**Kick-off: police camera drone**

A regional police force's air-support unit wants an electric multirotor camera drone for searches and traffic incidents. The unit hangs its own mission payloads under it, so mounting and supply must be open to them. We expect 20 aircraft a year.

**Flight.** 6.95 kg with battery, plus 2 kg of payload. Hover without payload for 0.65 h on 730 W. Wind to 10 m/s and light rain. If any one motor or propeller fails, it must still land under control without payload. The rotors must sweep no more than a 2.1 m circle.

**Camera.** Day and thermal, with a view ahead from 10° above level to 65° below.

**Handling.** Packed with propellers fitted, it must go into a patrol car's boot space of 1,050 x 750 x 450 mm. One officer readies it in five minutes. The battery is changed without tools. Someone on the ground must be able to stop all drives without reaching into a propeller's sweep. It must survive a flat 100 mm drop with payload.

**Fixed interfaces**
- The unit's battery pack: 22.2 V, 22 Ah, 130 x 170 x 55 mm, 2.45 kg, with an input for a remote switch.
- Payload plates: four M4 on 114 x 228 mm, with 150 mm of height free below them when the aircraft stands.
- Payload connector: M12, A-coded, eight pins, with 22.2 V at 4 A and data.

**Money.** Build cost below EUR 9,000, ground station excluded, and no more than EUR 5,000 of tooling for the whole project.

**Means.** We have a general workshop for machining, sheet metal, welding, electronics and assembly. Outside suppliers cover moulding, casting, composites, extrusion, polymer and metal printing, tube work, heat treatment and finishing.

**Design reasoning**

**Staying up on five rotors**

The target masses give 6.95 + 2 = 8.95 kg, or 88 N. My parts add up to more, about 7.8 kg before payload and wires, so I size everything for 10 kg, or 98 N. Wind and control need a reserve, and I look for nearly twice the weight in thrust.

Four single rotors are cheapest and use the 2.1 m circle best, but when one stops, nothing balances the opposite one. Six single rotors can land on five. With 50 mm between discs, the circle allows six propellers of 667 mm, but their axes then stand 717 mm from the centre and most of the six arms must fold to fit the boot. I choose three arms with two rotors each, one above the other. The lower rotor works in the upper one's wash, which costs endurance. In return there are three arms, only two of them fold, and the camera looks out between the front arms, which stand 120° apart.

The rotor axes stand on a 1,230 mm circle and carry 660 mm propellers, so they sweep 1,890 mm. Neighbouring discs are 1,065 - 660 = 405 mm apart. At 2,750 rpm I expect 61 N from a pair, 183 N in all, or 1.9 times the loaded weight. That takes 1.25 N m at each motor. Torque follows thrust, so loaded hover takes 1.25 x 98/183 = 0.67 N m, against 0.8 rated. A flat 160 rpm-per-volt outrunner drives each propeller directly; a reducer would only add mass. With one rotor dead and no payload, its partner must lift 76.5/3 = 25.5 N. Half a pair's thrust is 30.5 N, so the margin is thin, and the motor then gives about 1.05 N m, above its 0.8 rated, which is for a landing only.

**Arms against the rotors' rhythm**

The worst bending in a front arm's tubes, at the stub's inner screw hole, is 61 N x 508 mm = 31 N m. In a 45 x 1 mm tube that is 21 MPa, and even six times that at the edge of the hole is low for carbon fibre. Stiffness decides material and size. The rotors turn at 30 to 34 Hz in hover and at 46 Hz at full thrust, and in hover their two blades pass at 2 x 30 = 60 Hz or more. Aluminium tube, at 69 GPa, would be cheaper, but I estimate that it puts the first arm modes near 41 Hz. With one rotor dead, its partner would land at 45.8 x √(25.5/30.5) = 42 Hz, right on it.

So the spars are carbon tube. Two thirds of its intermediate-modulus layers run lengthwise and the rest at 45° against twist, which gives about (2 x 165 + 18)/3 = 116 GPa. I ask for 115, and the mode rises to 41 x √(115/69) = 53 Hz, midway between 46 and 60. A 40 x 1 mm tube has 0.70 of the second moment and would bring it back to about 44 Hz. The spars weigh 0.3 kg, against 0.5 in aluminium of the same size and nearly double that in aluminium as stiff. Their fittings are bonded in, with glass beads in the epoxy to keep carbon and aluminium apart, and set screws serve as dowels beside the bond.

At the centre, milled roots are screwed between two laser-cut 7075 plates, 2 mm thick and 25 mm apart. At the tips, a milled head takes both motor plates and cools the speed controllers.

**A fold with six wires through it**

Detachable arms would pack smaller, but their power plugs would be worked at every callout. Instead each front arm swings 120° aft until it lies parallel to the tail arm, which stays fixed. A tongue turns in a fork on two 10 mm pins, one above and one below a window, and the wires stand upright at the hinge axis. They bend on a 26 mm radius, over seven times their 3.5 mm diameter, and slack in the spar gives what they need as the arm turns.

Full thrust puts 61 x 0.352 = 21 N m on the joint. If the pins alone took it, 36 mm apart, each would see 600 N, or 30 MPa in its 2 mm deep seat. Two M5 screws clamp the arm open against a face slanted at 30°, so their pull acts 21 mm from the hinge. Disc springs press the joint with 1,350 N. On two faces at 6.5 mm radius and a friction of 0.2 that gives 3.5 N m, about what a 1 kg arm exerts when the aircraft is carried on its side.

**Camera, lid and legs**

The camera sits in a 96 mm ball, between a micro servo and a small ball bearing. Even 0.15 kg at 25 mm off the axis needs only 0.037 N m, against the servo's 0.06 rated and 0.18 stall. The camera's cable leaves through the hollow pivot.

The battery lies under a rear-hinged lid with a sprung slide bolt, and two hook-and-loop straps hold it. Keels of folded 5052 sheet under the frame carry legs, electronics and payload. Their clamp positions fall on the payload's 114 x 228 mm pattern, so each leg clamp also takes a payload damper.

Rigid legs would pass a drop straight into the frame. I use two hoops of 10 x 0.8 mm 42CrMo4 tube, bent soft, then hardened and tempered. The drop brings about 12 J and I estimate they store 20 J. The shell has 5 mm of room over each hoop, so a landing doesn't load the skin.

**Skins without moulds**

Laminated carbon skins would be lighter, but the egg-shaped body with its shoulders, lid and arms needs a set of moulds. At 20 a year the tooling limit rules that out, and injection tools still more. The covers are sintered PA12, mostly 1.2 mm thick, with flanges turned inward and bosses built in. The process needs no draft, only ways out for the powder. Metal and carbon tube carry the flight loads. Fittings are milled with corner radii that a cutter can leave, pins are turned, and tubes are sawn and drilled.

Motors, propellers, controllers, radios, camera, servo and connectors are bought. A power board under the frame gives each rotor its own 30 A fuse, above the motor's 21 A peak, so that a short costs one rotor. The cables run inside and show only at the folds. A latching button in the left flank switches off the pack; it lies some 200 mm outside the nearest disc.

Assembly starts with the frame plates and tail spar. The front shell slides over them, and each front arm, wired on the bench, is pushed through its shoulder and held by eight screws. Keels, battery tray, rear shell and legs follow, then board, motors, electronics deck, belly pan and camera. Propellers go on last. For service, the pan comes off with four screws, and nothing inside is soldered in place.

**Where it stands against the brief**

- **Mass: missed.** About 7.8 kg without wires, against 6.95 kg. Nylon and aluminium are the price of avoiding moulds.
- **Hover: missed.** Power rises to about 730 x (7.8/6.95)^1.5 = 870 W, so 488 Wh last about 34 minutes and not 39. That runs the pack flat and leaves out the wires' mass, so a landing reserve and the wires must still come off it. Laminated skins would win back at best half of the covers' 0.9 kg, about 0.45 of the missing 0.85 kg. So I ask the buyer: do this mass and hover time serve, or may tooling cost more to win back that part?
- **Payload: met.** 2 kg, with 1.9 times the loaded weight in calculated thrust.
- **Wind, and landing on five rotors: to be tested.**
- **Light rain: to be tested.** The lid has a gasket, but the pods are open for cooling, and only coated windings and bearing shields keep water out of the motors. The speed controllers and their plugs lie unsealed in the same pods, and need a coating or a cover before the test.
- **Swept circle: met,** 1,890 mm.
- **Packed size: met,** 921 x 660 x 377 mm, with the tail propellers turned across.
- **Ready in five minutes: missed.** Four lock screws come right out for folding, need a key and can be lost. An arm flown unlocked could bring the aircraft down, so they must be captive and sprung to stand out until tightened. For that the fold's collar has to be worked out anew. It is 11 mm deep at each screw, and the 7 mm by which the tip must draw back and the 3 mm head leave only 1 mm for a retainer and a spring. Then the five minutes can be timed.
- **Camera view: met,** the line of sight tilts from 15° up to 75° down, day and thermal.
- **Battery: met.** The 130 x 170 mm pack lies in a pocket of 131.6 x 171.6 mm, and latch, straps and plug are worked by hand.
- **Payload interfaces: met** on the M4 pattern, with 173 mm free below the dampers; **the M12 socket's supply isn't shown.** Two pins per pole, rated 2 A each, carry the 4 A only if they share it evenly, so their currents and heating must be measured at full load.
- **Ground stop: met.** A broken button wire leaves the power on, which I prefer in flight. On the ground it disables the stop unnoticed, since a broken wire looks just like a button at rest. So the checklist has the battery plugged in with the button pressed: if its ring lights, the stop is dead and the aircraft stays down. Once the button is released, the ring must light. If it doesn't, the lamp may be dead, the check proves nothing and the aircraft stays down too.
- **100 mm drop: to be tested.**
- **Cost and tooling: not costed.** Sintered skins, plain tube and bought drives serve both, but suppliers' quotes must be added up against the two limits.

One more weak spot is the arms' 53 Hz, which is only an estimate. If the joints give, the mode sinks towards the 46 Hz of full thrust, so a vibration test must confirm it.

Captive lock screws, the speed controllers' rain protection and lighter skins aren't in the model below yet. The lock screws, the vibration test, the other open tests above and the costing hold up its release; mass and hover await the buyer.

design.py (build123d, millimetres) builds the pieces and their assembly, and ends with product, the parts list, where each made piece names the folder of its shop programs. Its other words: bodies: what moves as one, the first standing still; joins: how the copies of a body hold; joints: a tree, each at 0 in the pose drawn; stops: copies that meet at the end of a range; springs: their two ends; cables: drawn only; order: each copy with the way it comes from, and how far; show: about six seconds of the product at work; carries: the load of its use; yearly: how many are made in a year; spec: the ratings, loads, sizes and flows of such a product; drives: what moves each axis; tools: tool points with their payload; balances: it walks, flies, swims or balances. Part 1 of 3:

FILE: design.py
"""Three-arm coaxial police multirotor: six rotors, two folding arms, a tilting nose camera and a skid undercarriage."""

import functools
import math

from build123d import *

# Heights count from the plane of the arms. On an arm, X runs outward, Y across and Z up.

# Layout
POD_CIRCLE = 1230
POD_X = POD_CIRCLE / 2
ARMS = {"right": 210, "left": 330, "tail": 90}  # bearing of each arm
FOLDING = ("right", "left")
SEAM = 275  # where each arm begins
COLLAR = 26  # length of the fold socket, between shoulder and arm
SHOULDER = {"right": SEAM - COLLAR, "left": SEAM - COLLAR, "tail": SEAM}
BLADE_ANGLES = {"right": (51, 115), "left": (103, 25), "tail": (43, 20)}  # upper, lower
GAP, FIT, SLIP, LEAD_IN = 0.3, 0.2, 0.04, 0.5  # between covers; all round what goes into a sintered piece; off a shaft that slips into its hole; chamfer
UP, DOWN, AFT, AHEAD, OUT, IN = (0, 0, 1), (0, 0, -1), (0, 1, 0), (0, -1, 0), (1, 0, 0), (-1, 0, 0)

# Body: an egg, blended into the three arm roots
EGG_CENTRE = (0, -13, -6)
EGG_HALF_WIDTH, EGG_NOSE, EGG_ABOVE = 153, 198, 104
EGG_TAIL, EGG_BELOW = 225, 85
EGG_FULL, BELLY_FULL = 2.2, 2.6  # 2 would be an ellipse
BLEND_EGG, BLEND_ARM = 105, 48  # how far the shoulders' blend reaches from the egg and from the arm
ROOT_R = 25
SKIN_RINGS, SKIN_POINTS = 12, 14
WALL, FLANGE_W, FLANGE_T, END_WALL = 1.2, 7, 1.4, 3
SHELL_SPLIT, CROWN_RIB, BELLY_SPLIT = 20, -100, -70  # y of the bonded joint and of a rib, z of the belly pan's rim
PEG_D, PEG_L, PEG_DEEP, PEG_Z = 3, 3, 5, -30  # a peg in each flank locates the shells on each other
PEG_SLOT, PEG_LUG = 2.4, 6.4  # one stands in a round hole; the other may move so far in a slot, as the shells' widths scatter
PAN_SCREWS = [(side * x, y) for side in (-1, 1) for x, y in ((95, -85), (91, 80))]
PAN_BOSS, PAN_BOSS_H, PAN_SEAT, INSERT_D = 9, 6, -74, 4
PORTS = {"button": ((0, 60, -8), OUT), "payload": ((0, 178, 0), DOWN)}  # each lies where this line leaves the skin
PORT_D, PORT_PAD, PORT_T, PORT_NUT_T = 16, 26, 3, 3
HATCH_SEAM = [(-83, 120), (-33, 15), (120, 15), (230, 80)]  # y, z
HATCH_ROUND, HATCH_GAP = 65, 0.6
GASKET_ROOM, GASKET_T, HATCH_FLANGE = 2.2, 3, 2.2
HATCH_AXIS, HATCH_OPEN = (190, 56), 120  # y, z of the hinge; degrees to its stop, which keeps the lid well above the tail rotor
KNUCKLE_R, KNUCKLE_W, EARS_W, HATCH_PIN_D, HATCH_HOLE = 4.5, 24, 40, 4, 4.1
KNUCKLE_BACK, STOP_BAR = 81, (8, 14, 10)  # bearing of the knuckle's flat back; the bar that it meets: from, to and thickness
EAR_FOOT, EAR_DEEP, EAR_PATCH, EAR_WALL = 26, 26, (42, 40), 3.5  # the ears' foot, behind and under the hinge; half axes and wall of the shell's patch there
HATCH_RIB_T, HATCH_RIB = 5, [(175, 51), (165, 51), (80, 90)]  # two ribs run forward from the knuckle; y, z of their lower edge
HATCH_RIM = (100, 32)  # half axes of the patch round the hinge in which the hatch is as thick as its flange is wide
HATCH_GROOVE, PIN_TAIL = (3.2, 0.65), 1.5  # for DIN 6799 size 3.2
LATCH_SEAT = Pos(0, -88, 93) * Rot(9, 0, 0)
LATCH_W, LATCH_FRONT, LATCH_REAR, LATCH_H, LATCH_CORNER, LATCH_EDGE = 30, 6, 26, 13, 5, 2
LATCH_TRAVEL, LATCH_RAMP, RAMP_ANGLE, HATCH_EDGE = 10, 2, 30, 17.5  # the block slides forward to free the hatch's edge
TENON, TENON_Y, TENON_CORNER, TENON_KEY, LATCH_PILOT = (10, 8), 10, 1.5, 1, (2.3, 10)
PAD_W, PAD_T, KEEPER_W, KEEPER_T, KEEPER_LUG = 22, 4, 18, 3, 2
SPRING_D, SPRING_WIRE, SPRING_COILS, SPRING_FREE, SPRING_L = 7, 0.7, 11, 31, 22  # 7 N shut, 15 N open
SPRING_Y, SPRING_Z, SPRING_POCKET, SPRING_CRADLE, SPRING_WALL = -17, -8, 7, 3, 1.5

# Nose
PANEL_W, PANEL_TOP, PANEL_CORNER = 166, 55, 16
BULKHEAD, BULKHEAD_T = -140, 1.6
PANEL_SCREWS = [(side * 69, z) for side in (-1, 1) for z in (44, -48)]
POST_END, PANEL_SEAT = -162, -165
BALL_AT, BALL_R, BALL_FLAT, BALL_FACE, BALL_WALL = (0, -188, -9), 48, 40, 25, 1.5
BEZEL_R, BEZEL_W, BEZEL_PROUD = 51, 4, 1.5
TILT, TILT_UP, TILT_DOWN = 25, 15, 75  # below level as drawn; limits
FACE_R, FACE_T, FACE_SUNK, FACE_SCREW = 37, 2, 1, 31
DAY_LENS, DAY_X, THERMAL_LENS, THERMAL_X, THERMAL_RING = 26, 15, 14, -24, 20
CAMERA_SCREWS = [(DAY_X - side * 12, side * 12) for side in (-1, 1)]
CRADLE_W, CRADLE_H, CRADLE_T, CRADLE_HOLE, CRADLE_LEAD = 126, 56, 3, 21, 57
GROMMET_HOLE, GROMMET_BORE, GROMMET_D, GROMMET_LIP = 10, 7, 14, 2
CRADLE_SCREWS = [(a * 54, b * 22) for a in (-1, 1) for b in (-1, 1)]
BEARING_X, BEARING = -41, (8, 16, 5)  # 688
CUP_D, CUP_BORE, CUP_LIP = 19, BEARING[1] - 0.01, (14, 1.5)
PIVOT_SHAFT, PIVOT_BORE, PIVOT_L, PIVOT_HEAD = BEARING[0] + 0.006, 5, 14, (10.5, 2)
SERVO_X, SERVO_EARS, SERVO_CASE, SERVO_EAR_T = 48, (-19.2, 8.6), (22.8, 12.2), 2.5  # 13 g micro servo
HORN_L, HORN_W, HORN_Z = 11, 7, (12, 14.5)

# Arms and pods
ARM_TIP_R = 24
ARM_WALL, POD_WALL, ARM_BLEND = 1.1, 1.6, 19
POD_PROFILE = [(41.5, -51), (47.5, -4), (42, 48)]  # radius, z
POD_HOLE = 7.6  # wide enough to pass the head of a pod screw
ARM_RINGS, RING_W, RIB_T = (SEAM + 4, 420, 555), 5, 1.5  # where the skin is bonded to its spar
SHELF_T, SHELF_GAP = 1.2, 0.5  # a shelf round each motor's base keeps the wires from its bell
SPAR_D, SPAR_WALL = 45, 1  # carbon tube with 115 GPa lengthwise puts the arms' first modes near 53 Hz
SPAR_START = {"right": 99, "left": 99, "tail": 115}  # the tail's tube begins behind the battery
SPIGOT_L, SPIGOT_BORE, SPIGOT_FLAT, SPIGOT_SCREW, SPIGOT_HOLE, FLANGE_L = 16, 40, 18, 8, 3.1, 3  # the cup on each fitting
SPIGOT, INSIDE_R = SPAR_D - 2 * SPAR_WALL - GAP, 4.2  # radius that the cutter leaves
WIRE_WAY, WIRE_WAY_R = (16, 22), 3.2
HEAD_X, HEAD_W, HEAD_H, HEAD_WALL, HEAD_BLOCK = -42, 24, 26, 2.5, (20, 8)  # where the tube ends; the block that takes the screws
PLATE_TOP, PLATE_T, PLATE_L, PLATE_CORNER, PLATE_HOLE = 24, 3, 32, 4, 14  # motor plates
CHEEK_W, CHEEK_T, CHEEK_PLAY, CHEEK_END, CHEEK_HOLE, CHEEK_LEAD = 14, 3, 0.1, -7, 4.5, 0.8
ESC_SIZE = (46, 18, 7.5)
PLUG_NOSE, PLUG_HOOD = (4, 7), 6  # height and length of each small plug's nose; height of its hood
PLUGS = {"motor": (11, 9), "supply": (12.5, 9), "signal": (8, 4)}  # width of the nose, length of the hood

# Fold joint; X = 0 at the seam, +Y aft
HINGE, HINGE_R, FOLD, LUG_BACK, HEEL_R = (-11.5, 21), 8, 120, 0.3, 11
EAR_H, EAR_FILLET, EAR_FACE, FORK_H, TONGUE_H, FORK_R = 40, 5.2, 21, 32, 30, 5.2
PIN_D, PIN_SEAT, PIN_SCREW, PIN_SINK, PIN_HEAD = 10, 2, 4.3, 9, 14
PIN_SCREWS = {"hinge": 12, "friction": 16}  # length of the screw in the upper and the lower pin
WASHER_D, WASHER_BORE, SHIM_T = 16, 10.2, 0.5
DISC_D, DISC_T, DISC_H = 20, 1.1, 1.25  # DIN 2093 A 20, 1.55 high when free: 1350 N, which holds the hinge with 3.5 N m
LOCK_AT, LOCK_Z, LOCK_LEAN, LOCK_BORE = (-7.5, -13.5), 9.5, 30, 12  # each M5 screw clamps the tongue's slanted face, at a lever of 21 about the hinge
LOCK_L, LOCK_GRIP, LOCK_HOLE, LOCK_LAND = 12, 5, 5.5, (-7.5, 5.5)
COIL_D, COIL_L, COIL_SUNK, COIL_CORE, COIL_DEEP = 6, 7.5, 0.8, 5.2, 11  # the steel thread insert and its hole
WINDOW_Y, WINDOW_H, WINDOW_MOUTH = (3, 18), 17, (23, 4)  # the wires cross the joint upright, at the hinge's axis
WIRE_D, SIGNAL_D, WIRE_LEAN = 3.5, 1.6, 30
WIRE_FREE = 15  # so far to each side of the hinge the wires bend freely: on a radius of 26, both spread and folded
WIRE_SLACK = ((180, 13), (80, -13))  # along and across the spar: two bows, which give the 3 to 5 mm that the wires slide as the arm folds
GUIDE_T, GUIDE_DEEP, GUIDE_TIE, TIE_W, TIE_T = 1.2, 5, 28, 3.6, 1.2
LIP_L, LIP_GAP = 4, 3  # the soft wires are pushed in between a guide's two lips, one by one

# Motors and propellers
MOTOR_D, MOTOR_H, MOTOR_RIM = 76, 30, 27
MOTOR_PCD, MOTOR_BASE_D, STATOR_D, SLOTS, POLES, SHAFT_D = 32, 68, 68, 36, 42, 10
PROP_D, HUB_D, HUB_H, PROP_PCD, CLAMP_D, CLAMP_T, CLAMP_PILOT = 660, 32, 7, 20, 29, 2.5, 2
BLADE = [  # radius, chord, pitch angle, thickness, lead of the chord's middle, rise
    (9, 24, 0, 6, 0, 0), (24, 25, 3, 5.8, 0, 0), (45, 41, 11, 5.4, 2, 0), (70, 56, 20, 5, 3, 1), (105, 61, 18, 4.6, 3, 1), (145, 57, 13, 4, 3, 1),
    (195, 48, 10, 3.3, 2, 1), (245, 37, 8, 2.6, 2, 1.5), (295, 27, 6.5, 2, 2, 2), (320, 22, 6, 1.6, 2, 2), (PROP_D / 2, 16, 6, 1.2, 2, 2)]

# Centre frame
FRAME_T, FRAME_GAP, LOBE_W, FRAME_HOLE, FRAME_CORNER = 2, 25, 40, 40, 6
FRAME_Z = FRAME_GAP / 2 + FRAME_T
ROOT_W, ROOT_WEB, ROOT_BOSS, ROOT_ROWS, ROOT_THREAD, ROOT_HOLE = 36, 3.5, 8, (-9, -53), 8, 4.3
SHEET, BEND_R = 2, 2
KEEL_Y, KEEL_X, KEEL_WEB, KEEL_EDGE, KEEL_H = -6, 57, 68, 48, 30  # middle; line of screws, outer face, edge of the flanges; height
PILLAR_Y, TAB_W, DECK_Y, CLINCH_HOLE = 54, 28, 84, 4.2
PILLARS = [(a * KEEL_X, KEEL_Y + b * PILLAR_Y) for a in (-1, 1) for b in (-1, 1)]
KEEL_BOTTOM = -FRAME_Z - KEEL_H

# Undercarriage
# The hoops are springs of hardened steel tube: they store 20 J, and a drop of 100 mm with the payload brings 12
HOOP_Y, TUBE_D, HOOP_WALL, SKID_WALL = 114, 10, 0.8, 1
HOOP_Z, HOOP_FLAT, HOOP_KNEE_R, HOOP_KNEE, HOOP_LINK = -54, 64, 40, 22, 17  # the part inside the belly
HOOP_R, HOOP_ARC, HOOP_END = 280, 49, 23
HOOP_LIFT = 5  # room over each hoop in the shells' notches, into which it springs on landing
SKID_L, SKID_Y, TEE_D, TEE_L, TEE_FLOOR, TEE_H = 545, 17, 15, 32, 6.5, 26
CLAMP_L, CLAMP_W, CLAMP_SCREW, CLAMP_GAP, CAP_EAR, CAP_W = 28, 14, 10, 0.6, 5, 10
STUD_SEAT, STUD_D, STUD_H = -79, 15, 15  # payload dampers
STUD_THREAD, M4_CORE, STUD_HOLE = 12, 3.3, 19
LEGS = [(a * KEEL_X, KEEL_Y + b * HOOP_Y) for a in (-1, 1) for b in (-1, 1)]
ANTENNAS = {"front": ((95, -141, -61), (50, -42, -102), 120), "rear": ((123, 70, -62), (62, 0, -79), 140)}  # foot, way, length
JACK_L = 15
ANTENNA_GRIP, ANTENNA_STUD, WASHER_T = 6, 11, 1.6

# Electrics
BATTERY, BATTERY_Y, BATTERY_Z, PACK_R = (130, 170, 55), 23, 20, 5
TRAY_FLOOR, TRAY_WALL, TRAY_RIM, TRAY_FOOT = 1.8, 1.6, 7, 1.5
TRAY_PITCH, TRAY_SKIRT = 54, 1.4
STRAPS, STRAP_W, STRAP_T = (BATTERY_Y - TRAY_PITCH, BATTERY_Y + TRAY_PITCH), 20, 1.2
PLUG_AT, PLUG = (36, 36), (28, 14, 22, 9)  # x, z; width, height, length, nose
CONTACT_D, CONTACT_X, CONTACT_IN, CONTACT_BORE, CONTACT_SLIT = 6, 6, 17, 4.8, (0.6, 12)
LEAD_D, LEAD_TIE = 6.5, 135  # the battery's leads, and where they are tied under the tail spar
GNSS_AT, GNSS_D, GNSS_H = (0, -94, 42), 50, 14
VOLTS, MOTOR_AMPS = 22.2, 21
BOARD_W, BOARD_L, BOARD_CORNER, BOARD_T, BOARD_HOLE, BOARD_SPACER = 112, 136, 4, 2, FRAME_HOLE, 10
BOARD_SCREWS = [(a * 38, y) for a in (-1, 1) for y in (-48, 36)]
BOARD_Z = -FRAME_Z - BOARD_SPACER
OUTLET_R, OUTLET_V, OUTLET_PITCH, OUTLET_HOLE = 40, 7.5, 5, 1.9  # pins of the XT30 sockets: along each arm, across it, apart
OUTLET, OUTLET_NOSE, OUTLET_PLUG = (10.2, 5.2, 8), (9, 6), 13  # width, height and length; width and length; length
BATTERY_PADS, LUG_HOLE, LUG = (26, 58), 5.3, (11, 2, 20.5, 6.8)  # x, y; a lug's width, thickness, reach and barrel
BOARD_PLUGS = {"supply": (-25, 33), "backup": (9, -62), "servo": (-12, -62), "video": (49, 30), "lamp": (26, 30), "payload": (0, 62)}
STANDOFF_H, STANDOFF_STUD = 15, 6
DECK_T, DECK_W, DECK_FLANGE, DECK_ARM, DECK_RELIEF, DECK_HOLE, DECK_WINDOW = 1, 76, 10, 16, 3, 3.4, 24
DECK_Z = KEEL_BOTTOM - STANDOFF_H
STACK = 30.5  # standard square of M3 holes for flight electronics
UNITS = {"controller": ((0, 0), (44, 50, 14)), "video": ((0, -66), (44, 46, 16)), "radio": ((0, 70), (56, 30, 13))}
SOCKET_Z, SOCKET_R, COAX_Y, COAX = 9, 6.5, {"video": 2, "radio": -8}, (5, 4)
SOCKETS = {  # of each unit: the side, and the place along it
    "controller": {"supply": (IN, 8), "satellite": (IN, -8), "backup": (OUT, -8), "radio": (OUT, 8), "video": (AHEAD, 0)},
    "video": {"data": (AFT, 0), "12 V": (OUT, 14), "camera": (IN, -10), "payload": (IN, 14)}, "radio": {"link": (AHEAD, 20)}}

LOW, HIGH = (Align.CENTER, Align.CENTER, Align.MIN), (Align.CENTER, Align.CENTER, Align.MAX)
OVER = Rot(180, 0, 0)


def polar(radius, degrees, about=(0, 0)):
    return about[0] + radius * math.cos(math.radians(degrees)), about[1] + radius * math.sin(math.radians(degrees))


def facing(at, way):
    """The place whose Z points along way."""
    return Plane(at, z_dir=way).location


def span(x, y, z):
    """A box between limits."""
    return Solid.make_box(x[1] - x[0], y[1] - y[0], z[1] - z[0], Plane((x[0], y[0], z[0])))


def rod(d, at, way, start, end):
    """A cylinder along way, between two distances from at."""
    return Solid.make_cylinder(d / 2, end - start, Plane(at, z_dir=way).offset(start))


def turned(*profile):
    """A solid of revolution about Z from its (radius, z) corners."""
    with BuildPart() as piece:
        with BuildSketch(Plane.XZ):
            Polygon(*profile, align=None)
        revolve(axis=Axis.Z)
    return piece.part


# ---------------------------------------------------------------- the body's skin

def swell(x, y, z):
    """Above zero inside the body: the egg and the arm roots, each with the reach of its blend."""
    dx, dy, dz = x - EGG_CENTRE[0], y - EGG_CENTRE[1], z - EGG_CENTRE[2]
    full, high = (EGG_FULL, EGG_ABOVE) if dz > 0 else (BELLY_FULL, EGG_BELOW)
    plan = abs(dx / EGG_HALF_WIDTH) ** EGG_FULL + abs(dy / (EGG_TAIL if dy > 0 else EGG_NOSE)) ** EGG_FULL
    share = (plan ** (full / EGG_FULL) + abs(dz / high) ** full) ** (1 / full)
    total = max(1 - math.hypot(dx, dy, dz) * (1 - 1 / share) / BLEND_EGG, 0) ** 3
    for bearing in ARMS.values():
        c, s = polar(1, bearing)
        total += max(1 - (math.hypot(y * c - x * s, z, min(x * c + y * s, 0)) - ROOT_R) / BLEND_ARM, 0) ** 3
    return total - 1


def on_skin(start, way):
    """Where a line from inside leaves the body, and the normal there."""
    start, way, inside, outside = Vector(start), Vector(way), 0, SEAM
    for _ in range(36):
        middle = (inside + outside) / 2
        inside, outside = (middle, outside) if swell(*(start + way * middle)) > 0 else (inside, middle)
    point = start + way * inside
    return point, Vector(*(swell(*(point - e)) - swell(*(point + e)) for e in (Vector(0.1, 0, 0), Vector(0, 0.1, 0), Vector(0, 0, 0.1)))).normalized()


@functools.cache
def station(arm, ring, step):
    """A point of the skin and its normal. Ring 0 borders on the neighbouring shoulders, the last is the arm's round root."""
    frame, along = Plane.XY.rotated((0, 0, ARMS[arm])), ring / SKIN_RINGS
    up, across = polar(1, 180 * step / SKIN_POINTS)
    start, out = frame.x_dir * SHOULDER[arm] * along, frame.y_dir * across + frame.z_dir * up
    if ring == SKIN_RINGS:
        return start + out * ROOT_R, out
    return on_skin(start, (out + frame.x_dir * abs(across) * math.tan(math.radians(30)) * (1 - along**2)).normalized())


@functools.cache
def skin(depth=0):
    """The body as one solid, depth under its outer face: three lofts, each from the crown and keel lines out to one arm."""
    faces = []
    for arm in ARMS:
        rings = []
        for ring in range(SKIN_RINGS + 1):
            points = [p - n * depth for p, n in (station(arm, ring, step) for step in range(2 * SKIN_POINTS + 1))]
            rings.append(Wire([Edge.make_spline(half, parameters=list(range(SKIN_POINTS + 1))) for half in (points[:SKIN_POINTS + 1], points[SKIN_POINTS:])]))
        faces += [*Shell.make_loft(rings).faces(), Face(rings[-1])]
    return Solid(Shell(faces)).fix()


@functools.cache
def hatch_zone(inset=0):
    """All that lies above the hatch's seam, by inset or more."""
    with BuildPart() as zone:
        with BuildSketch(Plane.YZ) as side:
            Polygon(*HATCH_SEAM, (HATCH_SEAM[-1][0], HATCH_SEAM[0][1]), align=None)
            fillet(side.vertices().group_by(Axis.Y)[0], HATCH_ROUND)
            if inset:
                offset(amount=-inset, kind=Kind.INTERSECTION)
        extrude(amount=200, both=True)
    return zone.part


@functools.cache
def panel_zone(grow=0):
    """All that lies ahead of the nose bulkhead, within the nose panel's outline."""
    with BuildPart() as zone:
        with BuildSketch(Plane.XZ.offset(-BULKHEAD - (BULKHEAD_T if grow > 0 else grow))):
            with Locations((0, PANEL_TOP + grow)):
                RectangleRounded(PANEL_W + 2 * grow, 200, PANEL_CORNER + grow, align=(Align.CENTER, Align.MAX))
        extrude(amount=100)
    return zone.part


def slab(y=(-300, 300), z=(-150, 150)):
    return span((-300, 300), y, z)


def hoop_path():
    """Half a hoop in X and Z, from the middle down to the skid's axis: the ends of its straights and the middles and ends of its bends."""
    knee = (HOOP_FLAT, HOOP_Z - HOOP_KNEE_R)
    bent = polar(HOOP_KNEE_R, 90 - HOOP_KNEE, knee)
    link = polar(HOOP_LINK, -HOOP_KNEE, bent)
    centre = polar(HOOP_R, 270 - HOOP_KNEE, link)
    foot = polar(HOOP_R, 90 - LEG_SLOPE, centre)
    return [(HOOP_FLAT, HOOP_Z), polar(HOOP_KNEE_R, 90 - HOOP_KNEE / 2, knee), bent, link, polar(HOOP_R, 90 - HOOP_KNEE - HOOP_ARC / 2, centre), foot,
            polar(HOOP_END, -LEG_SLOPE, foot), polar(HOOP_END + TEE_FLOOR, -LEG_SLOPE, foot)]


LEG_SLOPE = HOOP_KNEE + HOOP_ARC
SKID_X, SKID_Z = hoop_path()[-1]
ARM_HEIGHT = TEE_D / 2 - SKID_Z
ANTENNA_FEET = {end: [((side * at[0], at[1], at[2]), (side * way[0], way[1], way[2])) for side in (-1, 1)] for end, (at, way, _) in ANTENNAS.items()}
PEG_X = on_skin((0, SHELL_SPLIT, PEG_Z), OUT)[0].X - PEG_DEEP
PEGS, SPLIT_FACE = [(-PEG_X, PEG_Z), (PEG_X, PEG_Z)], Plane.XZ.offset(-SHELL_SPLIT)
PORT_SEATS = {name: (at + normal * GAP, normal) for name, (at, normal) in ((name, on_skin(*line)) for name, line in PORTS.items())}


@functools.cache
def hollow_body():
    """The whole shell, with a return flange on each side of every seam, before it is cut into covers."""
    with BuildPart() as mouth:  # inside the belly's flanges
        extrude(section(skin(FLANGE_W - 1), Plane.XY.offset(BELLY_SPLIT), mode=Mode.PRIVATE), FLANGE_W, both=True)
    with BuildPart() as room:
        add(skin(WALL))
        for arm, bearing in ARMS.items():  # end wall of each shoulder
            add(rod(80, (0, 0, 0), (*polar(1, bearing), 0), SHOULDER[arm] - END_WALL, SHOULDER[arm] + 5), mode=Mode.SUBTRACT)
        for seam in (hatch_zone(-FLANGE_T) - hatch_zone(HATCH_GAP / 2), hatch_zone(GASKET_ROOM) - hatch_zone(GASKET_ROOM + HATCH_FLANGE)):
            add(seam - skin(FLANGE_W), mode=Mode.SUBTRACT)
        add(slab(y=(BULKHEAD + 1, 300), z=(BELLY_SPLIT - FLANGE_T - GAP, BELLY_SPLIT + FLANGE_T)) - mouth.part, mode=Mode.SUBTRACT)
        add(slab(y=(SHELL_SPLIT - FLANGE_T, SHELL_SPLIT + FLANGE_T), z=(BELLY_SPLIT + 0.5, HATCH_SEAM[1][1] - 0.5)) - skin(FLANGE_W - 1), mode=Mode.SUBTRACT)
        add(panel_zone(WALL), mode=Mode.SUBTRACT)  # well behind the nose panel
    with BuildPart() as body:
        add(skin())
        add(room.part, mode=Mode.SUBTRACT)
    return body.part


def shell_openings(arms, end, hoop_y):
    """A shell's bosses for antennas and belly pan, and what cuts their holes, the spars' holes and the leg notches."""
    cutters = [rod(SPAR_D + 2 * FIT, (0, 0, 0), (*polar(1, ARMS[arm]), 0), SHOULDER[arm] - 10, SHOULDER[arm] + 10) for arm in arms]
    with BuildPart() as notch:
        with BuildSketch(Plane.XZ.offset(-hoop_y)):
            x, z = polar(TUBE_D / 2 + HOOP_LIFT, 90 - HOOP_KNEE, hoop_path()[2])
            far = polar(60, -HOOP_KNEE, (x, z))
            Polygon((-x, z), (-far[0], far[1]), (-far[0], -100), (far[0], -100), far, (x, z), align=None)
        extrude(amount=TUBE_D / 2 + 1, both=True)
    cutters.append(notch.part)
    cutters += [span((x - CLAMP_W / 2 - 1, x + CLAMP_W / 2 + 1), (y - CLAMP_L / 2 - 1, y + CLAMP_L / 2 + 1), (-100, -50)) for x, y in LEGS if y == hoop_y]
    for at, way in ANTENNA_FEET[end]:
        cutters += [rod(6 + 2 * FIT, at, way, -10, 5), rod(12.4, at, way, 0, 10), rod(14.6, at, way, -ANTENNA_GRIP - 6, -ANTENNA_GRIP)]
    screws = [(x, y) for x, y in PAN_SCREWS if y * hoop_y > 0]
    with BuildPart() as lugs:
        with BuildSketch(Plane.XY.offset(BELLY_SPLIT)):
            for x, y in screws:
                SlotCenterPoint((1.25 * x, y), (x, y), PAN_BOSS)
        extrude(amount=PAN_BOSS_H)
        add(skin(WALL / 2), mode=Mode.INTERSECT)
    cutters += [rod(INSERT_D, (x, y, BELLY_SPLIT), UP, 0, PAN_BOSS_H) for x, y in screws]
    return [*lugs.solids(), *(rod(15, at, way, -ANTENNA_GRIP, 0) for at, way in ANTENNA_FEET[end])], cutters


def peg_lugs(way):
    """They widen a shell's flange round the pegs: ahead of the joint for way 1, behind it for -1."""
    with BuildPart() as lugs:
        with BuildSketch(SPLIT_FACE):
            with Locations(*PEGS):
                SlotCenterToCenter(PEG_SLOT, PEG_LUG)
        extrude(amount=way * FLANGE_T)
    return lugs.solids()


def tenon_outline(grow=0, travel=0):
    with BuildSketch() as outline:
        with Locations((0, TENON_Y - travel / 2)):
            RectangleRounded(TENON[0] + 2 * grow, TENON[1] + travel, TENON_CORNER)
    return outline.sketch


SPRING_ROOM = SPRING_D / 2 + GAP
SPRING_BOX = SPRING_ROOM + SPRING_WALL


SHELL_LAY, ARM_LAY = Rot(0, -50, 0), Rot(0, 0, 45)  # the front shell and the arms lie on diagonals of the powder bed


def make_front_shell():
    bosses, cutters = shell_openings(FOLDING, "front", KEEL_Y - HOOP_Y)
    cradle = [(x, BULKHEAD, BALL_AT[2] + z) for x, z in CRADLE_SCREWS]
    behind, pocket = (0, BULKHEAD, BALL_AT[2]), SPRING_Y + SPRING_POCKET
    peg = turned((0, 0), (PEG_D / 2, 0), (PEG_D / 2, PEG_L - LEAD_IN), (PEG_D / 2 - LEAD_IN, PEG_L), (0, PEG_L))
    with BuildPart() as shell:
        add(hollow_body())
        add(slab(y=(-300, SHELL_SPLIT), z=(BELLY_SPLIT, 150)), mode=Mode.INTERSECT)
        add([hatch_zone(), panel_zone()], mode=Mode.SUBTRACT)
        add(bosses)
        add([rod(6.5, (x, 0, z), (0, 1, 0), POST_END, BULKHEAD + 1) for x, z in PANEL_SCREWS])
        add([rod(7.5, at, (0, 1, 0), 1, 8) for at in cradle])
        add(peg_lugs(1))
        add([facing((x, SHELL_SPLIT, z), AFT) * peg for x, z in PEGS])
        add(LATCH_SEAT * span((-PAD_W / 2, PAD_W / 2), (-LATCH_FRONT, HATCH_EDGE - 1), (-PAD_T, 0)))  # the latch slides on this pad
        add(LATCH_SEAT * span((-SPRING_BOX, SPRING_BOX), (SPRING_Y - 2, pocket), (SPRING_Z - SPRING_BOX, -2.2)))
        add(rod(2 * (CRADLE_HOLE + BULKHEAD_T), behind, (0, 1, 0), 1, 2 * BULKHEAD_T + 0.4))  # a blister that clears the ball
        add((slab(y=(CROWN_RIB, CROWN_RIB + RIB_T), z=(ROOT_R, 150)) & skin(WALL / 2)) - skin(FLANGE_W))  # from shoulder to shoulder
        add(cutters, mode=Mode.SUBTRACT)
        add([rod(1.7, (x, 0, z), (0, 1, 0), POST_END, POST_END + 9) for x, z in PANEL_SCREWS], mode=Mode.SUBTRACT)
        add([rod(2.3, at, (0, 1, 0), 0, 8) for at in cradle], mode=Mode.SUBTRACT)
        add(rod(2 * CRADLE_HOLE, behind, (0, 1, 0), -1, BULKHEAD_T + 0.4), mode=Mode.SUBTRACT)
        add([rod(GROMMET_HOLE, (x, *behind[1:]), (0, 1, 0), -1, 5) for x in (-CRADLE_LEAD, CRADLE_LEAD)], mode=Mode.SUBTRACT)
        add(LATCH_SEAT * rod(2 * SPRING_ROOM, (0, 0, SPRING_Z), AFT, SPRING_Y, pocket + 1), mode=Mode.SUBTRACT)
        with BuildSketch(Plane(LATCH_SEAT)):  # the slot's ends are the latch's stops
            add(tenon_outline(FIT, LATCH_TRAVEL))
        extrude(amount=-PAD_T, mode=Mode.SUBTRACT)
    with BuildPart() as laid:
        add(SHELL_LAY * shell.part)
    return laid.part


def knuckle_back(along, off=0, turn=0):
    """A point of the flat back of the hatch's knuckle, or so far off it, with the hatch opened by turn."""
    return polar(along, KNUCKLE_BACK + 90 - turn, polar(KNUCKLE_R + off, KNUCKLE_BACK - turn, HATCH_AXIS))


def hinge_patch(half_axes, wall):
    """A thicker wall under the skin, within an ellipse round the hatch's hinge."""
    with BuildPart() as patch:
        with BuildSketch():
            with Locations((0, HATCH_AXIS[0])):
                Ellipse(*half_axes)
        extrude(amount=EGG_ABOVE)
        add(skin(WALL / 2), mode=Mode.INTERSECT)
        add(skin(wall), mode=Mode.SUBTRACT)
    return patch.part


def make_rear_shell():
    bosses, cutters = shell_openings(["tail"], "rear", KEEL_Y + HOOP_Y)
    (y, z), (near, far, thick) = HATCH_AXIS, STOP_BAR
    bar = [knuckle_back(along, off, HATCH_OPEN) for along, off in ((near, thick), (far, thick), (far, 0), (near, 0))]
    with BuildPart() as hinge:  # two ears, and across them the bar on which the open hatch rests
        with BuildSketch(Plane.YZ):
            with Locations(HATCH_AXIS):
                Circle(KNUCKLE_R)
            Polygon((y - KNUCKLE_R, z), (y - KNUCKLE_R, z - 14), (y + EAR_FOOT, z - EAR_DEEP), *bar[1:3], polar(KNUCKLE_R, 100, HATCH_AXIS), align=None)
        extrude(amount=EARS_W / 2, both=True)
        add(span((-KNUCKLE_W / 2 - GAP, KNUCKLE_W / 2 + GAP), (y - 10, y + EAR_FOOT), (z - EAR_DEEP, z + far)), mode=Mode.SUBTRACT)
        with BuildSketch(Plane.YZ):
            Polygon(*bar, align=None)
        extrude(amount=EARS_W / 2, both=True)
        add(skin(WALL + 2), mode=Mode.SUBTRACT)
    with BuildPart() as shell:
        add(hollow_body())
        add(slab(y=(SHELL_SPLIT, 300), z=(BELLY_SPLIT, 150)), mode=Mode.INTERSECT)
        add(hatch_zone(), mode=Mode.SUBTRACT)
        add(hinge_patch(EAR_PATCH, EAR_WALL) - hatch_zone(-FLANGE_T / 2))
        add(hinge.part)
        add(bosses)
        add([rod(PORT_PAD, *seat, -PORT_T, 0) for seat in PORT_SEATS.values()])
        add([rod(PORT_D + FIT, *seat, -PORT_T, 0) for seat in PORT_SEATS.values()], mode=Mode.SUBTRACT)
        add(peg_lugs(-1))
        with BuildSketch(SPLIT_FACE):
            with Locations(PEGS[0]):
                Circle(PEG_D / 2 + FIT)
            with Locations(PEGS[1]):
                SlotCenterToCenter(PEG_SLOT, PEG_D + 2 * FIT)
        extrude(amount=-PEG_L - 1, mode=Mode.SUBTRACT)
        add(cutters, mode=Mode.SUBTRACT)
        add(rod(HATCH_HOLE, (0, y, z), (1, 0, 0), -EARS_W, EARS_W), mode=Mode.SUBTRACT)
    return shell.part


def make_hatch():
    y, z = HATCH_AXIS
    with BuildPart() as knuckle:
        with BuildSketch(Plane.YZ):
            with Locations(HATCH_AXIS):
                Circle(KNUCKLE_R)
            Polygon(knuckle_back(0), knuckle_back(32), (y - 31, z + 4), (y - 9, z - 3), (y - 2, z - 3), align=None)
        extrude(amount=KNUCKLE_W / 2, both=True)
        add(rod(HATCH_HOLE, (0, y, z), (1, 0, 0), -EARS_W, EARS_W), mode=Mode.SUBTRACT)
    with BuildPart() as pad:  # under the latch, with a ramp at its front
        add(span((-PAD_W / 2, PAD_W / 2), (HATCH_EDGE, LATCH_REAR + 2), (-2, 0)))
        chamfer(pad.edges().filter_by(Axis.X).group_by(Axis.Z)[-1].sort_by(Axis.Y)[0], LEAD_IN)
    with BuildPart() as root:  # ribs and a solid rim spread the knuckle's load when the hatch is pushed against its stop
        with BuildSketch(Plane.YZ.offset(KNUCKLE_W / 2)):
            Polygon(*HATCH_RIB, (HATCH_RIB[-1][0], EGG_ABOVE), (HATCH_RIB[0][0], EGG_ABOVE), align=None)
        extrude(amount=HATCH_RIB_T, dir=IN)
        mirror(about=Plane.YZ)
        add(skin(WALL / 2), mode=Mode.INTERSECT)
        add(hinge_patch(HATCH_RIM, FLANGE_W))
        add(hatch_zone(GASKET_ROOM + HATCH_FLANGE / 2), mode=Mode.INTERSECT)
    with BuildPart() as hatch:
        add(hollow_body())
        add(root.part)
        add(LATCH_SEAT * pad.part)
        with BuildSketch(Plane.XY.offset(HATCH_AXIS[1]), mode=Mode.PRIVATE) as patch:  # a thicker wall round the pad
            with Locations((0, LATCH_SEAT.position.Y + LATCH_REAR)):
                Ellipse(60, 45)
        add((extrude(patch.sketch, 60, mode=Mode.PRIVATE) & skin(WALL / 2) & hatch_zone(GASKET_ROOM + HATCH_FLANGE / 2)) - skin(WALL + 2))
        add(hatch_zone(HATCH_GAP), mode=Mode.INTERSECT)
        add(knuckle.part)
    return hatch.part


HATCH_CLIP = EARS_W / 2 + FIT


def make_hatch_pin():  # with an E-clip at each end
    r, neck, end = HATCH_PIN_D / 2, HATCH_GROOVE[0] / 2, HATCH_CLIP + HATCH_GROOVE[1] + PIN_TAIL
    half = [(r, HATCH_CLIP), (neck, HATCH_CLIP), (neck, end - PIN_TAIL), (r, end - PIN_TAIL), (r, end - GAP), (r - GAP, end), (0, end)]
    return turned(*[(x, -z) for x, z in half[::-1]], *half)


def make_hatch_gasket():  # foam tape on the hatch's ledge, drawn free
    with BuildPart() as gasket:
        add(hatch_zone() - hatch_zone(GASKET_T))
        add(skin(WALL + 1), mode=Mode.INTERSECT)
        add(skin(FLANGE_W - 0.5), mode=Mode.SUBTRACT)
    return gasket.part


def make_belly_pan():
    with BuildPart() as pan:
        add(hollow_body())
        add(slab(y=(BULKHEAD, 300), z=(-150, BELLY_SPLIT - GAP)), mode=Mode.INTERSECT)
        add([rod(PAN_BOSS + 1, (x, y, BELLY_SPLIT), DOWN, 0, 20) & skin(WALL / 2) for x, y in PAN_SCREWS])
        add([rod(d, (x, y, 0), UP, -100, end) for x, y in PAN_SCREWS for d, end in ((6.5, PAN_SEAT), (3.6, BELLY_SPLIT))], mode=Mode.SUBTRACT)
        add([rod(STUD_HOLE, (x, y, 0), DOWN, 0, 100) for x, y in LEGS], mode=Mode.SUBTRACT)  # it comes off over the payload dampers
        with BuildSketch(Plane.XY.offset(BELLY_SPLIT)):  # vents and drains
            with GridLocations(12, 120, 5, 2):
                SlotOverall(30, 3, rotation=90)
        extrude(amount=-30, mode=Mode.SUBTRACT)
    return pan.part


def make_nose_panel():
    with BuildPart() as bezel:
        add(rod(2 * (BEZEL_R + BEZEL_W), BALL_AT, (0, -1, 0), -40, 40))
        add(skin(-BEZEL_PROUD), mode=Mode.INTERSECT)
        add(skin(WALL + 1.5), mode=Mode.SUBTRACT)
    with BuildPart() as panel:
        add(skin())
        add(panel_zone(-GAP), mode=Mode.INTERSECT)
        add(skin(WALL), mode=Mode.SUBTRACT)
        add(bezel.part)
        add([rod(8, (x, 0, z), (0, 1, 0), -220, POST_END) & skin(WALL / 2) for x, z in PANEL_SCREWS])
        add(rod(2 * BEZEL_R, BALL_AT, (0, -1, 0), -40, 40), mode=Mode.SUBTRACT)
        add([rod(d, (x, 0, z), (0, 1, 0), -220, end) for x, z in PANEL_SCREWS for d, end in ((4.8, PANEL_SEAT), (2.7, POST_END))], mode=Mode.SUBTRACT)
    return panel.part


def latch_outline():
    with BuildSketch() as outline:
        with Locations((0, (LATCH_REAR - LATCH_FRONT) / 2)):
            RectangleRounded(LATCH_W, LATCH_FRONT + LATCH_REAR, LATCH_CORNER)
    return outline.sketch


KEEPER_Z = -PAD_T - FIT
TENON_L = TENON_KEY - KEEPER_Z


def make_latch():
    """A slide bolt: its spring keeps it over the hatch's edge, and its ramp rides onto that while a hand presses the lid shut."""
    rise = LATCH_RAMP * math.tan(math.radians(RAMP_ANGLE))
    with BuildPart() as latch:
        extrude(latch_outline(), LATCH_H)
        fillet(latch.edges().group_by(Axis.Z)[-1], LATCH_EDGE)
        with BuildSketch(Plane.YZ):
            Polygon((LATCH_REAR - LATCH_RAMP, 0), (LATCH_REAR, 0), (LATCH_REAR, rise), align=None)
        extrude(amount=LATCH_W, both=True, mode=Mode.SUBTRACT)
        extrude(tenon_outline(), -TENON_L)
        with Locations(facing((0, TENON_Y, -TENON_L), DOWN)):
            Hole(LATCH_PILOT[0] / 2, LATCH_PILOT[1])
    return latch.part


def make_latch_keeper():  # keyed on the latch's tenon under the shell; its cradle takes the spring's end
    seat, rear = SPRING_Y + SPRING_L, TENON_Y + TENON[1] / 2 + SPRING_WALL
    with BuildPart() as keeper:
        add(span((-KEEPER_W / 2, KEEPER_W / 2), (seat - SPRING_CRADLE, rear), (KEEPER_Z - KEEPER_T, KEEPER_Z)))
        add(span((-SPRING_BOX, SPRING_BOX), (seat - SPRING_CRADLE, seat + KEEPER_LUG), (SPRING_Z - SPRING_BOX, KEEPER_Z)))
        with BuildSketch(Plane.XZ.offset(-seat)):
            SlotCenterPoint((0, 0), (0, SPRING_Z), 2 * SPRING_ROOM)
        extrude(amount=SPRING_CRADLE, mode=Mode.SUBTRACT)
        with BuildSketch(Plane.XY.offset(KEEPER_Z)):
            add(tenon_outline(FIT / 2))
        extrude(amount=-TENON_KEY, mode=Mode.SUBTRACT)
        with Locations((0, TENON_Y, KEEPER_Z)):
            Hole(1.6, KEEPER_T)
    return keeper.part


def make_latch_spring():
    return ring(SPRING_D - 2 * SPRING_WIRE, SPRING_D, SPRING_L)


# ---------------------------------------------------------------- nose camera, about the ball's centre, looking along -Y

SERVO_SEAT = Plane((SERVO_X, 0, 0), x_dir=(0, -1, 0), z_dir=(-1, 0, 0)).location
FACE_BACK = -BALL_FACE + FACE_SUNK + FACE_T
CRADLE_BACK = BULKHEAD - BALL_AT[1]
LENSES = [(DAY_X, DAY_LENS), (THERMAL_X, THERMAL_LENS)]
HORN_FLOOR, CUP_L = SERVO_X - HORN_Z[1], BEARING[2] + CUP_LIP[1]


def horn_outline(grow=0):
    with BuildSketch() as horn:
        SlotCenterPoint((-HORN_L / 2, 0), (0, 0), HORN_W + 2 * grow)
    return horn.sketch


def make_camera_ball():
    with BuildPart() as room:
        Sphere(BALL_R - BALL_WALL, rotation=(90, 0, 0))
        add(span((BALL_WALL - BALL_FLAT, BALL_FLAT - BALL_WALL), (FACE_BACK + 2, BALL_R), (-BALL_R, BALL_R)), mode=Mode.INTERSECT)
        add(rod(2 * FACE_R - 4, (0, 0, 0), (0, 1, 0), -BALL_R, FACE_BACK + 3))
        add(rod(14, (0, 0, 0), (1, 0, 0), -BALL_R, BEARING_X + PIVOT_L - BEARING[2]), mode=Mode.SUBTRACT)  # boss for the pivot
        add(rod(2 * HORN_L + HORN_W + 4, (0, 0, 0), (1, 0, 0), HORN_FLOOR - 2, BALL_R), mode=Mode.SUBTRACT)  # boss for the horn
        add([span((-3.5, 3.5), (-BALL_R, FACE_BACK + 8), z) for z in ((FACE_SCREW - 3.5, BALL_R), (-BALL_R, 3.5 - FACE_SCREW))], mode=Mode.SUBTRACT)
    with BuildPart() as ball:
        Sphere(BALL_R, rotation=(90, 0, 0))
        add(span((-BALL_FLAT, BALL_FLAT), (-BALL_FACE, BALL_R + 1), (-BALL_R - 1, BALL_R + 1)), mode=Mode.INTERSECT)
        add(rod(PIVOT_HEAD[0], (0, 0, 0), (1, 0, 0), BEARING_X, 1 - BALL_FLAT))
        add(room.part, mode=Mode.SUBTRACT)
        add(rod(2 * (FACE_R + FIT), (0, 0, 0), (0, 1, 0), -BALL_R, FACE_BACK), mode=Mode.SUBTRACT)
        add([rod(1.7, (0, FACE_BACK, z), (0, 1, 0), 0, 8) for z in (-FACE_SCREW, FACE_SCREW)], mode=Mode.SUBTRACT)
        add([rod(d, (0, 0, 0), (1, 0, 0), *x) for d, x in ((BEARING[0] + 2 * FIT, (-BALL_R, 0)), (2.4, (0, BALL_R)), (13, (SERVO_X - 11.3, BALL_R)))],
            mode=Mode.SUBTRACT)
        with BuildSketch(Plane(Rot(-TILT, 0, 0) * SERVO_SEAT).offset(HORN_Z[1])):
            add(horn_outline(FIT))
        extrude(amount=-HORN_Z[1], mode=Mode.SUBTRACT)
    return ball.part


def make_camera_face():
    with BuildPart() as face:
        with BuildSketch(Plane.XZ.offset(-FACE_BACK)):
            Circle(FACE_R)
            with Locations((0, FACE_SCREW), (0, -FACE_SCREW), *CAMERA_SCREWS):
                Circle(1.3, mode=Mode.SUBTRACT)
        extrude(amount=FACE_T)
        add(rod(THERMAL_RING, (THERMAL_X, FACE_BACK, 0), AHEAD, 0, FACE_T + FACE_SUNK))
        add([rod(d + 2 * FIT, (x, FACE_BACK, 0), AHEAD, 0, BALL_FACE) for x, d in LENSES], mode=Mode.SUBTRACT)
    return face.part


def make_camera_cradle():
    with BuildPart() as cradle:
        with BuildSketch(Plane.XZ.offset(-CRADLE_BACK)):
            RectangleRounded(CRADLE_W, CRADLE_H, 6)
            Circle(CRADLE_HOLE, mode=Mode.SUBTRACT)
            with Locations((-CRADLE_LEAD, 0), (CRADLE_LEAD, 0)):
                Circle(GROMMET_D / 2 + 1, mode=Mode.SUBTRACT)
            with Locations(*CRADLE_SCREWS):
                Circle(1.7, mode=Mode.SUBTRACT)
        extrude(amount=CRADLE_T)
        for x, thick, nose in ((SERVO_X - SERVO_EAR_T - 4.7, 4.7, 12.5), (BEARING_X - CUP_L, CUP_L - GAP, 12.5)):
            with BuildSketch(Plane.YZ.offset(x)):
                Circle(nose)
                Polygon((0, -nose), (CRADLE_BACK - 1, 4 - CRADLE_H / 2), (CRADLE_BACK - 1, CRADLE_H / 2 - 4), (0, nose), align=None)
            extrude(amount=thick)
        add(rod(CUP_D + 2 * FIT, (BEARING_X, 0, 0), (-1, 0, 0), 0, CUP_L), mode=Mode.SUBTRACT)
        with BuildSketch(Plane(SERVO_SEAT)):
            with Locations((sum(SERVO_EARS) / 2, 0)):
                Rectangle(SERVO_CASE[0] + 0.5, SERVO_CASE[1] + 0.5)
            with Locations(*[(x, 0) for x in SERVO_EARS]):
                Circle(0.8)
        extrude(amount=8, mode=Mode.SUBTRACT)
    return cradle.part


def make_bearing_cup():  # gives the bearing a turned seat; bonded into the cradle once the ball turns freely
    bore, lip, r = CUP_BORE / 2, CUP_LIP[0] / 2, CUP_D / 2
    return turned((bore + GAP, 0), (r - GAP, 0), (r, GAP), (r, CUP_L), (lip, CUP_L), (lip, BEARING[2]), (bore, BEARING[2]), (bore, GAP))


def make_camera_pivot():  # hollow, for the camera's cable
    r, bore, head = PIVOT_SHAFT / 2, PIVOT_BORE / 2, PIVOT_HEAD[0] / 2
    return turned((bore, -PIVOT_HEAD[1]), (head, -PIVOT_HEAD[1]), (head, 0), (r, 0), (r, PIVOT_L - LEAD_IN), (r - LEAD_IN, PIVOT_L), (bore, PIVOT_L))


# ---------------------------------------------------------------- arms, about the pod's centre

def arm_solid(depth=0, pod_depth=0):
    """Arm and pod, blended, each so deep under its outer face."""
    root = SEAM + GAP - POD_X
    with BuildPart() as arm:
        with BuildSketch(Plane.XZ):
            with BuildLine():
                low, _, high = barrel = [(r - pod_depth, z) for r, z in POD_PROFILE]
                ThreePointArc(*barrel)
                Polyline(high, (0, high[1]), (0, low[1]), low)
            make_face()
        revolve(axis=Axis.Z)
        add(Solid.make_cone(ROOT_R - depth, ARM_TIP_R - depth, -root - 30, Plane((root, 0, 0), x_dir=(0, 0, -1), z_dir=(1, 0, 0))))
        fillet(arm.edges().filter_by(GeomType.BSPLINE), ARM_BLEND + pod_depth)
    return arm.part


CHEEKS = (HEAD_W / 2, -HEAD_W / 2 - CHEEK_T - CHEEK_PLAY)  # inner faces: one cheek lies on the head, the other on the opposite plate's
CHEEK_OUT = CHEEK_T - CHEEKS[1]


def make_arm():
    """A skin that slides onto its spar and is bonded there; the heads of the two pod screws keep the pod upright."""
    guide = CHEEK_OUT + 1
    with BuildPart() as ribs:
        add([span((x - POD_X, x - POD_X + RING_W), (-30, 30), (-30, 30)) for x in ARM_RINGS])
        add([rod(POD_HOLE + 2 * POD_WALL, (0, 0, 0), (0, side, 0), guide, 50) for side in (-1, 1)])  # guides for the screws, and their gussets
        with BuildSketch():
            with PolarLocations(0, 2):
                Polygon((-6, guide), (6, guide), (24, 50), (-24, 50), align=None)
        extrude(amount=POD_WALL / 2, both=True)
        for way in (-1, 1):
            with BuildSketch(Plane.XY.offset(way * (PLATE_TOP + 2))):
                Circle(POD_PROFILE[1][0])
                Circle(MOTOR_BASE_D / 2 + SHELF_GAP, mode=Mode.SUBTRACT)
            extrude(amount=way * SHELF_T)
    with BuildPart() as arm:
        add(arm_solid())
        add(arm_solid(ARM_WALL, POD_WALL) - ribs.part, mode=Mode.SUBTRACT)
        add(rod(SPAR_D + 2 * FIT, (0, 0, 0), OUT, SEAM - POD_X, HEAD_X + FLANGE_L + 1), mode=Mode.SUBTRACT)
        add(rod(POD_HOLE, (0, 0, 0), (0, 1, 0), -60, 60), mode=Mode.SUBTRACT)
    with BuildPart() as laid:
        add(ARM_LAY * arm.part)
    return laid.part


SPARS = {"tail": (SPAR_START["tail"], POD_X + HEAD_X), "stub": (SPAR_START["left"], SEAM - COLLAR), "arm": (SEAM + FLANGE_L, POD_X + HEAD_X)}  # from, to


def spigot_screws(kind):
    """At each end of a spar, a set screw goes in flush and wet with epoxy: as a dowel it clocks the fitting, and backs up its bond."""
    start, end = SPARS[kind]
    return start + SPIGOT_SCREW, end - SPIGOT_SCREW


def spar(kind):
    start, end = SPARS[kind]
    with BuildPart() as tube:
        with BuildSketch(Plane.YZ.offset(start)):
            Circle(SPAR_D / 2)
            Circle(SPAR_D / 2 - SPAR_WALL, mode=Mode.SUBTRACT)
        extrude(amount=end - start)
        with Locations(*[(x, 0, SPAR_D / 2) for x in spigot_screws(kind)]):
            Hole(SPIGOT_HOLE / 2, 2 * SPAR_WALL)
    return tube.part


def make_tail_spar():
    return spar("tail")

def make_stub():
    return spar("stub")


def make_arm_spar():
    return spar("arm")


def cup_section(less=0):
    """Inside a spigot: the flats leave metal for the set screw, and clock a wire guide."""
    with BuildSketch() as section:
        Circle(SPIGOT_BORE / 2 - less)
        Rectangle(SPIGOT_BORE, 2 * (SPIGOT_FLAT - less), mode=Mode.INTERSECT)
        fillet([v for v in section.vertices() if abs(v.Y) > 1], FORK_R)
    return section.sketch


def spigot(x, way):
    """The cup that is bonded into a spar, with its lead-in."""
    with BuildPart() as end:
        with BuildSketch(Plane.YZ.offset(x)):
            Circle(SPIGOT / 2)
        extrude(amount=way * SPIGOT_L)
        chamfer(end.edges().filter_by(GeomType.CIRCLE).sort_by(Axis.X)[-1 if way > 0 else 0], LEAD_IN)
        with BuildSketch(Plane.YZ.offset(x)):
            add(cup_section())
        extrude(amount=way * SPIGOT_L, mode=Mode.SUBTRACT)
        add(rod(3, (x + way * SPIGOT_SCREW, 0, 0), UP, 0, SPIGOT), mode=Mode.SUBTRACT)
    return end.part


def wire_way():
    with BuildSketch() as way:
        RectangleRounded(*WIRE_WAY, WIRE_WAY_R)
    return way.sketch


def spar_end(plan, high, x, way):
    """A fitting for the end of a spar at x: a spigot that points along way, a flange, and on that a nose of this plan and height."""
    with BuildPart() as fitting:
        extrude(plan, high / 2, both=True)
        add(rod(SPAR_D, (x, 0, 0), OUT, -100, 100), mode=Mode.INTERSECT)
        add(rod(SPAR_D, (x, 0, 0), (way, 0, 0), -FLANGE_L, 0))
        add(spigot(x, way))
        with BuildSketch(Plane.YZ.offset(x)):
            add(wire_way())
        extrude(amount=-way * (FLANGE_L + INSIDE_R), mode=Mode.SUBTRACT)
    return fitting.part


def rounded_plan(half, inside):
    """An outline from the corners of its one half; those numbered in inside keep the cutter's radius."""
    with BuildSketch() as plan:
        Polygon(*half, *[(x, -y) for x, y in half[::-1]], align=None)
        fillet([v for v in plan.vertices() if any(math.dist((v.X, abs(v.Y)), half[k]) < 0.01 for k in inside)], INSIDE_R)
    return plan.sketch


ROOT_SCREWS = [(x, side * (ROOT_W - ROOT_BOSS) / 2) for x in ROOT_ROWS for side in (-1, 1)]
ROOT_TIP = ROOT_ROWS[1] - ROOT_BOSS / 2


def root_plan():
    outer, web, boss = (ROOT_W / 2 - size for size in (0, ROOT_WEB, ROOT_BOSS))
    near, far, corner = ROOT_ROWS[0] - 3, ROOT_ROWS[1] + 3, 2
    tip = [(ROOT_TIP + corner, outer), (ROOT_TIP, outer - corner), (ROOT_TIP, boss + corner), (ROOT_TIP + corner, boss)]
    bay = [(far, boss), (far + web - boss, web), (near - web + boss, web), (near, boss)]
    return rounded_plan([(0, SPAR_D), (-FLANGE_L, SPAR_D), (-FLANGE_L, outer), *tip, *bay, (-FLANGE_L, boss)], (2, 8, 9, 11))


def make_spar_root():  # its fork passes the shoulder's hole and is screwed between the frame plates, so that a whole arm can be changed
    with BuildPart() as root:
        add(spar_end(root_plan(), FRAME_GAP, 0, 1))
        chamfer(root.edges().filter_by(Axis.Y).group_by(Axis.X)[0], LEAD_IN)
        with Locations(Pos(), OVER), Locations(*[(x, y, FRAME_GAP / 2) for x, y in ROOT_SCREWS]):
            CounterBoreHole(M4_CORE / 2, 2, ROOT_THREAD)  # M4
    return root.part


HEAD_FACE, HEAD_INSIDE = HEAD_X + FLANGE_L, HEAD_W / 2 - HEAD_WALL


def head_plan():
    return rounded_plan([(HEAD_X, SPAR_D), (HEAD_FACE, SPAR_D), (HEAD_FACE, HEAD_W / 2), (HEAD_BLOCK[0] / 2, HEAD_W / 2)], (2,))


def head_opening(end):
    """Between the head's two walls, from its flange to end."""
    with BuildSketch() as opening:
        with Locations(((HEAD_FACE + end) / 2, 0)):
            RectangleRounded(end - HEAD_FACE, 2 * HEAD_INSIDE, INSIDE_R)
    return opening.sketch


def make_motor_head():  # bonded into the spar; both motor plates are clamped to it, and it cools the speed controllers
    with BuildPart() as head:
        add(spar_end(head_plan(), HEAD_H, HEAD_X, -1))
        extrude(head_opening(-HEAD_BLOCK[0] / 2), HEAD_H / 2, both=True, mode=Mode.SUBTRACT)
        add([span((-HEAD_BLOCK[0], HEAD_BLOCK[0]), (-HEAD_INSIDE, HEAD_INSIDE), z) for z in ((HEAD_BLOCK[1] / 2, HEAD_H), (-HEAD_H, -HEAD_BLOCK[1] / 2))],
            mode=Mode.SUBTRACT)
        with Locations(Plane.XZ):
            Hole(2)  # M4
    return head.part


MOTOR_SCREWS = [polar(MOTOR_PCD / 2, 45 + 90 * k) for k in range(4)]
CHEEK_SPANS = [(CHEEKS[0], CHEEKS[0] + CHEEK_T), (-CHEEK_OUT, CHEEKS[1])]
PLATE_UNDER = PLATE_TOP - PLATE_T


def plate_outline():
    with BuildSketch() as outline:
        with Locations((0, (PLATE_L / 2 - CHEEK_OUT) / 2)):
            RectangleRounded(PLATE_L, PLATE_L / 2 + CHEEK_OUT, PLATE_CORNER)
    return outline.sketch


def make_motor_plate():  # its shoulders stop on the head's walls, where the pod screws clamp its cheeks
    wide = (-CHEEK_W / 2, CHEEK_W / 2)
    with BuildPart() as plate:
        with BuildSketch(Plane.XY.offset(PLATE_UNDER)):
            add(plate_outline())
        extrude(amount=PLATE_T)
        add([span(wide, y, (CHEEK_END, PLATE_UNDER)) for y in CHEEK_SPANS])
        chamfer(plate.edges().group_by(Axis.Z)[0], CHEEK_LEAD)
        add([span(wide, y, (HEAD_H / 2, PLATE_UNDER)) for y in ((HEAD_INSIDE, CHEEKS[0]), (CHEEKS[1], -HEAD_INSIDE))])
        with Locations(Plane.XZ):
            Hole(CHEEK_HOLE / 2)
        with Locations(*[(x, y, PLATE_TOP) for x, y in MOTOR_SCREWS]):
            Hole(2.2, PLATE_T)
        with Locations((0, 0, PLATE_TOP)):
            Hole(PLATE_HOLE / 2, PLATE_T)
    return plate.part


LUG_STOP = HINGE_R + LUG_BACK
HEEL = 180 - math.degrees(math.acos(LUG_STOP / HEEL_R)) - FOLD  # bearing of the lugs' heel from the hinge
HEEL_CROWN, HEEL_ROOT = HEEL + math.degrees(math.acos(HINGE_R / HEEL_R)), (0, SPAR_D / 2 + 1.2)
FORK_FLOOR, EAR_REACH, EAR_FRONT = HINGE[0] - LUG_STOP, HINGE[1] + HINGE_R, HINGE[0] + HINGE_R
LOCK_FACE = Plane((*LOCK_AT, 0), x_dir=(*polar(1, -LOCK_LEAN), 0), z_dir=(*polar(1, 270 - LOCK_LEAN), 0))  # its Z points to the screws' heads
LOCK_CORNER = (FORK_FLOOR - LOCK_AT[0]) / math.cos(math.radians(LOCK_LEAN))  # where that face meets the fork's floor
LOCK_SPOTS = [(0, LOCK_Z), (0, -LOCK_Z)]


def lock_point(along):
    return polar(along, -LOCK_LEAN, LOCK_AT)


def socket_section():
    with BuildSketch() as section:
        Circle(ROOT_R)
        Rectangle(EAR_REACH, EAR_H, align=(Align.MIN, Align.CENTER))
        fillet([v for v in section.vertices() if abs(abs(v.Y) - EAR_H / 2) < 0.01 and v.X < ROOT_R], EAR_FILLET)
    return section.sketch


def opening(start, end, high, corner):
    with BuildSketch() as section:
        with Locations(((start + end) / 2, 0)):
            RectangleRounded(end - start, high, corner)
    return section.sketch


FORK, LOCK_POCKET = (lock_point(LOCK_CORNER)[1], EAR_REACH + 2 * FORK_R, FORK_H, FORK_R), (LOCK_CORNER, -LOCK_CORNER + FORK_R, FORK_H, FORK_R)
WINDOW, MOUTH = (*WINDOW_Y, WINDOW_H, WIRE_WAY_R), (WINDOW_Y[0], WINDOW_MOUTH[0], WINDOW_H, WIRE_WAY_R)


def make_fold_socket():
    """The collar at the shoulder: a fork, whose slanted front wall and two ears carry the arm."""
    with BuildPart() as socket:
        with BuildSketch(Plane.YZ.offset(-COLLAR)):
            add(socket_section())
        extrude(amount=COLLAR + EAR_FRONT)
        fillet(socket.edges().filter_by(Axis.Z).group_by(Axis.Y)[-1].sort_by(Axis.X)[-1], HINGE_R)
        add(rod(2 * ROOT_R, (0, 0, 0), OUT, EAR_FRONT, -GAP))
        add(spigot(-COLLAR, -1))
        for section, floor in ((FORK, FORK_FLOOR), (MOUTH, FORK_FLOOR - WINDOW_MOUTH[1]), (WINDOW, -COLLAR)):
            with BuildSketch(Plane.YZ):
                add(opening(*section))
            extrude(amount=floor, mode=Mode.SUBTRACT)
        with BuildSketch(LOCK_FACE):
            add(opening(*LOCK_POCKET))
        extrude(amount=-2 * ROOT_R, mode=Mode.SUBTRACT)
        add([rod(EAR_FACE, (*HINGE, 0), way, EAR_H / 2, ROOT_R) for way in (UP, DOWN)], mode=Mode.SUBTRACT)
        with Locations(HINGE):
            Hole(PIN_D / 2)
        with Locations(LOCK_FACE.offset(ROOT_R)), Locations(*LOCK_SPOTS):
            CounterBoreHole(LOCK_HOLE / 2, LOCK_BORE / 2, ROOT_R - LOCK_GRIP, ROOT_R + 1)
    return socket.part


TONGUE_BACK, TONGUE_FRONT = HINGE[0] - HINGE_R, lock_point(LOCK_LAND[1])[1]
TONGUE_FLANK = [lock_point(LOCK_LAND[1]), lock_point(LOCK_LAND[0]), (TONGUE_BACK, HINGE[1] - 2 * HINGE_R), (TONGUE_BACK, HINGE[1])]
TONGUE_SLOT = (WINDOW_Y[0], EAR_REACH + 2 * WIRE_WAY_R, WINDOW_H, WIRE_WAY_R)
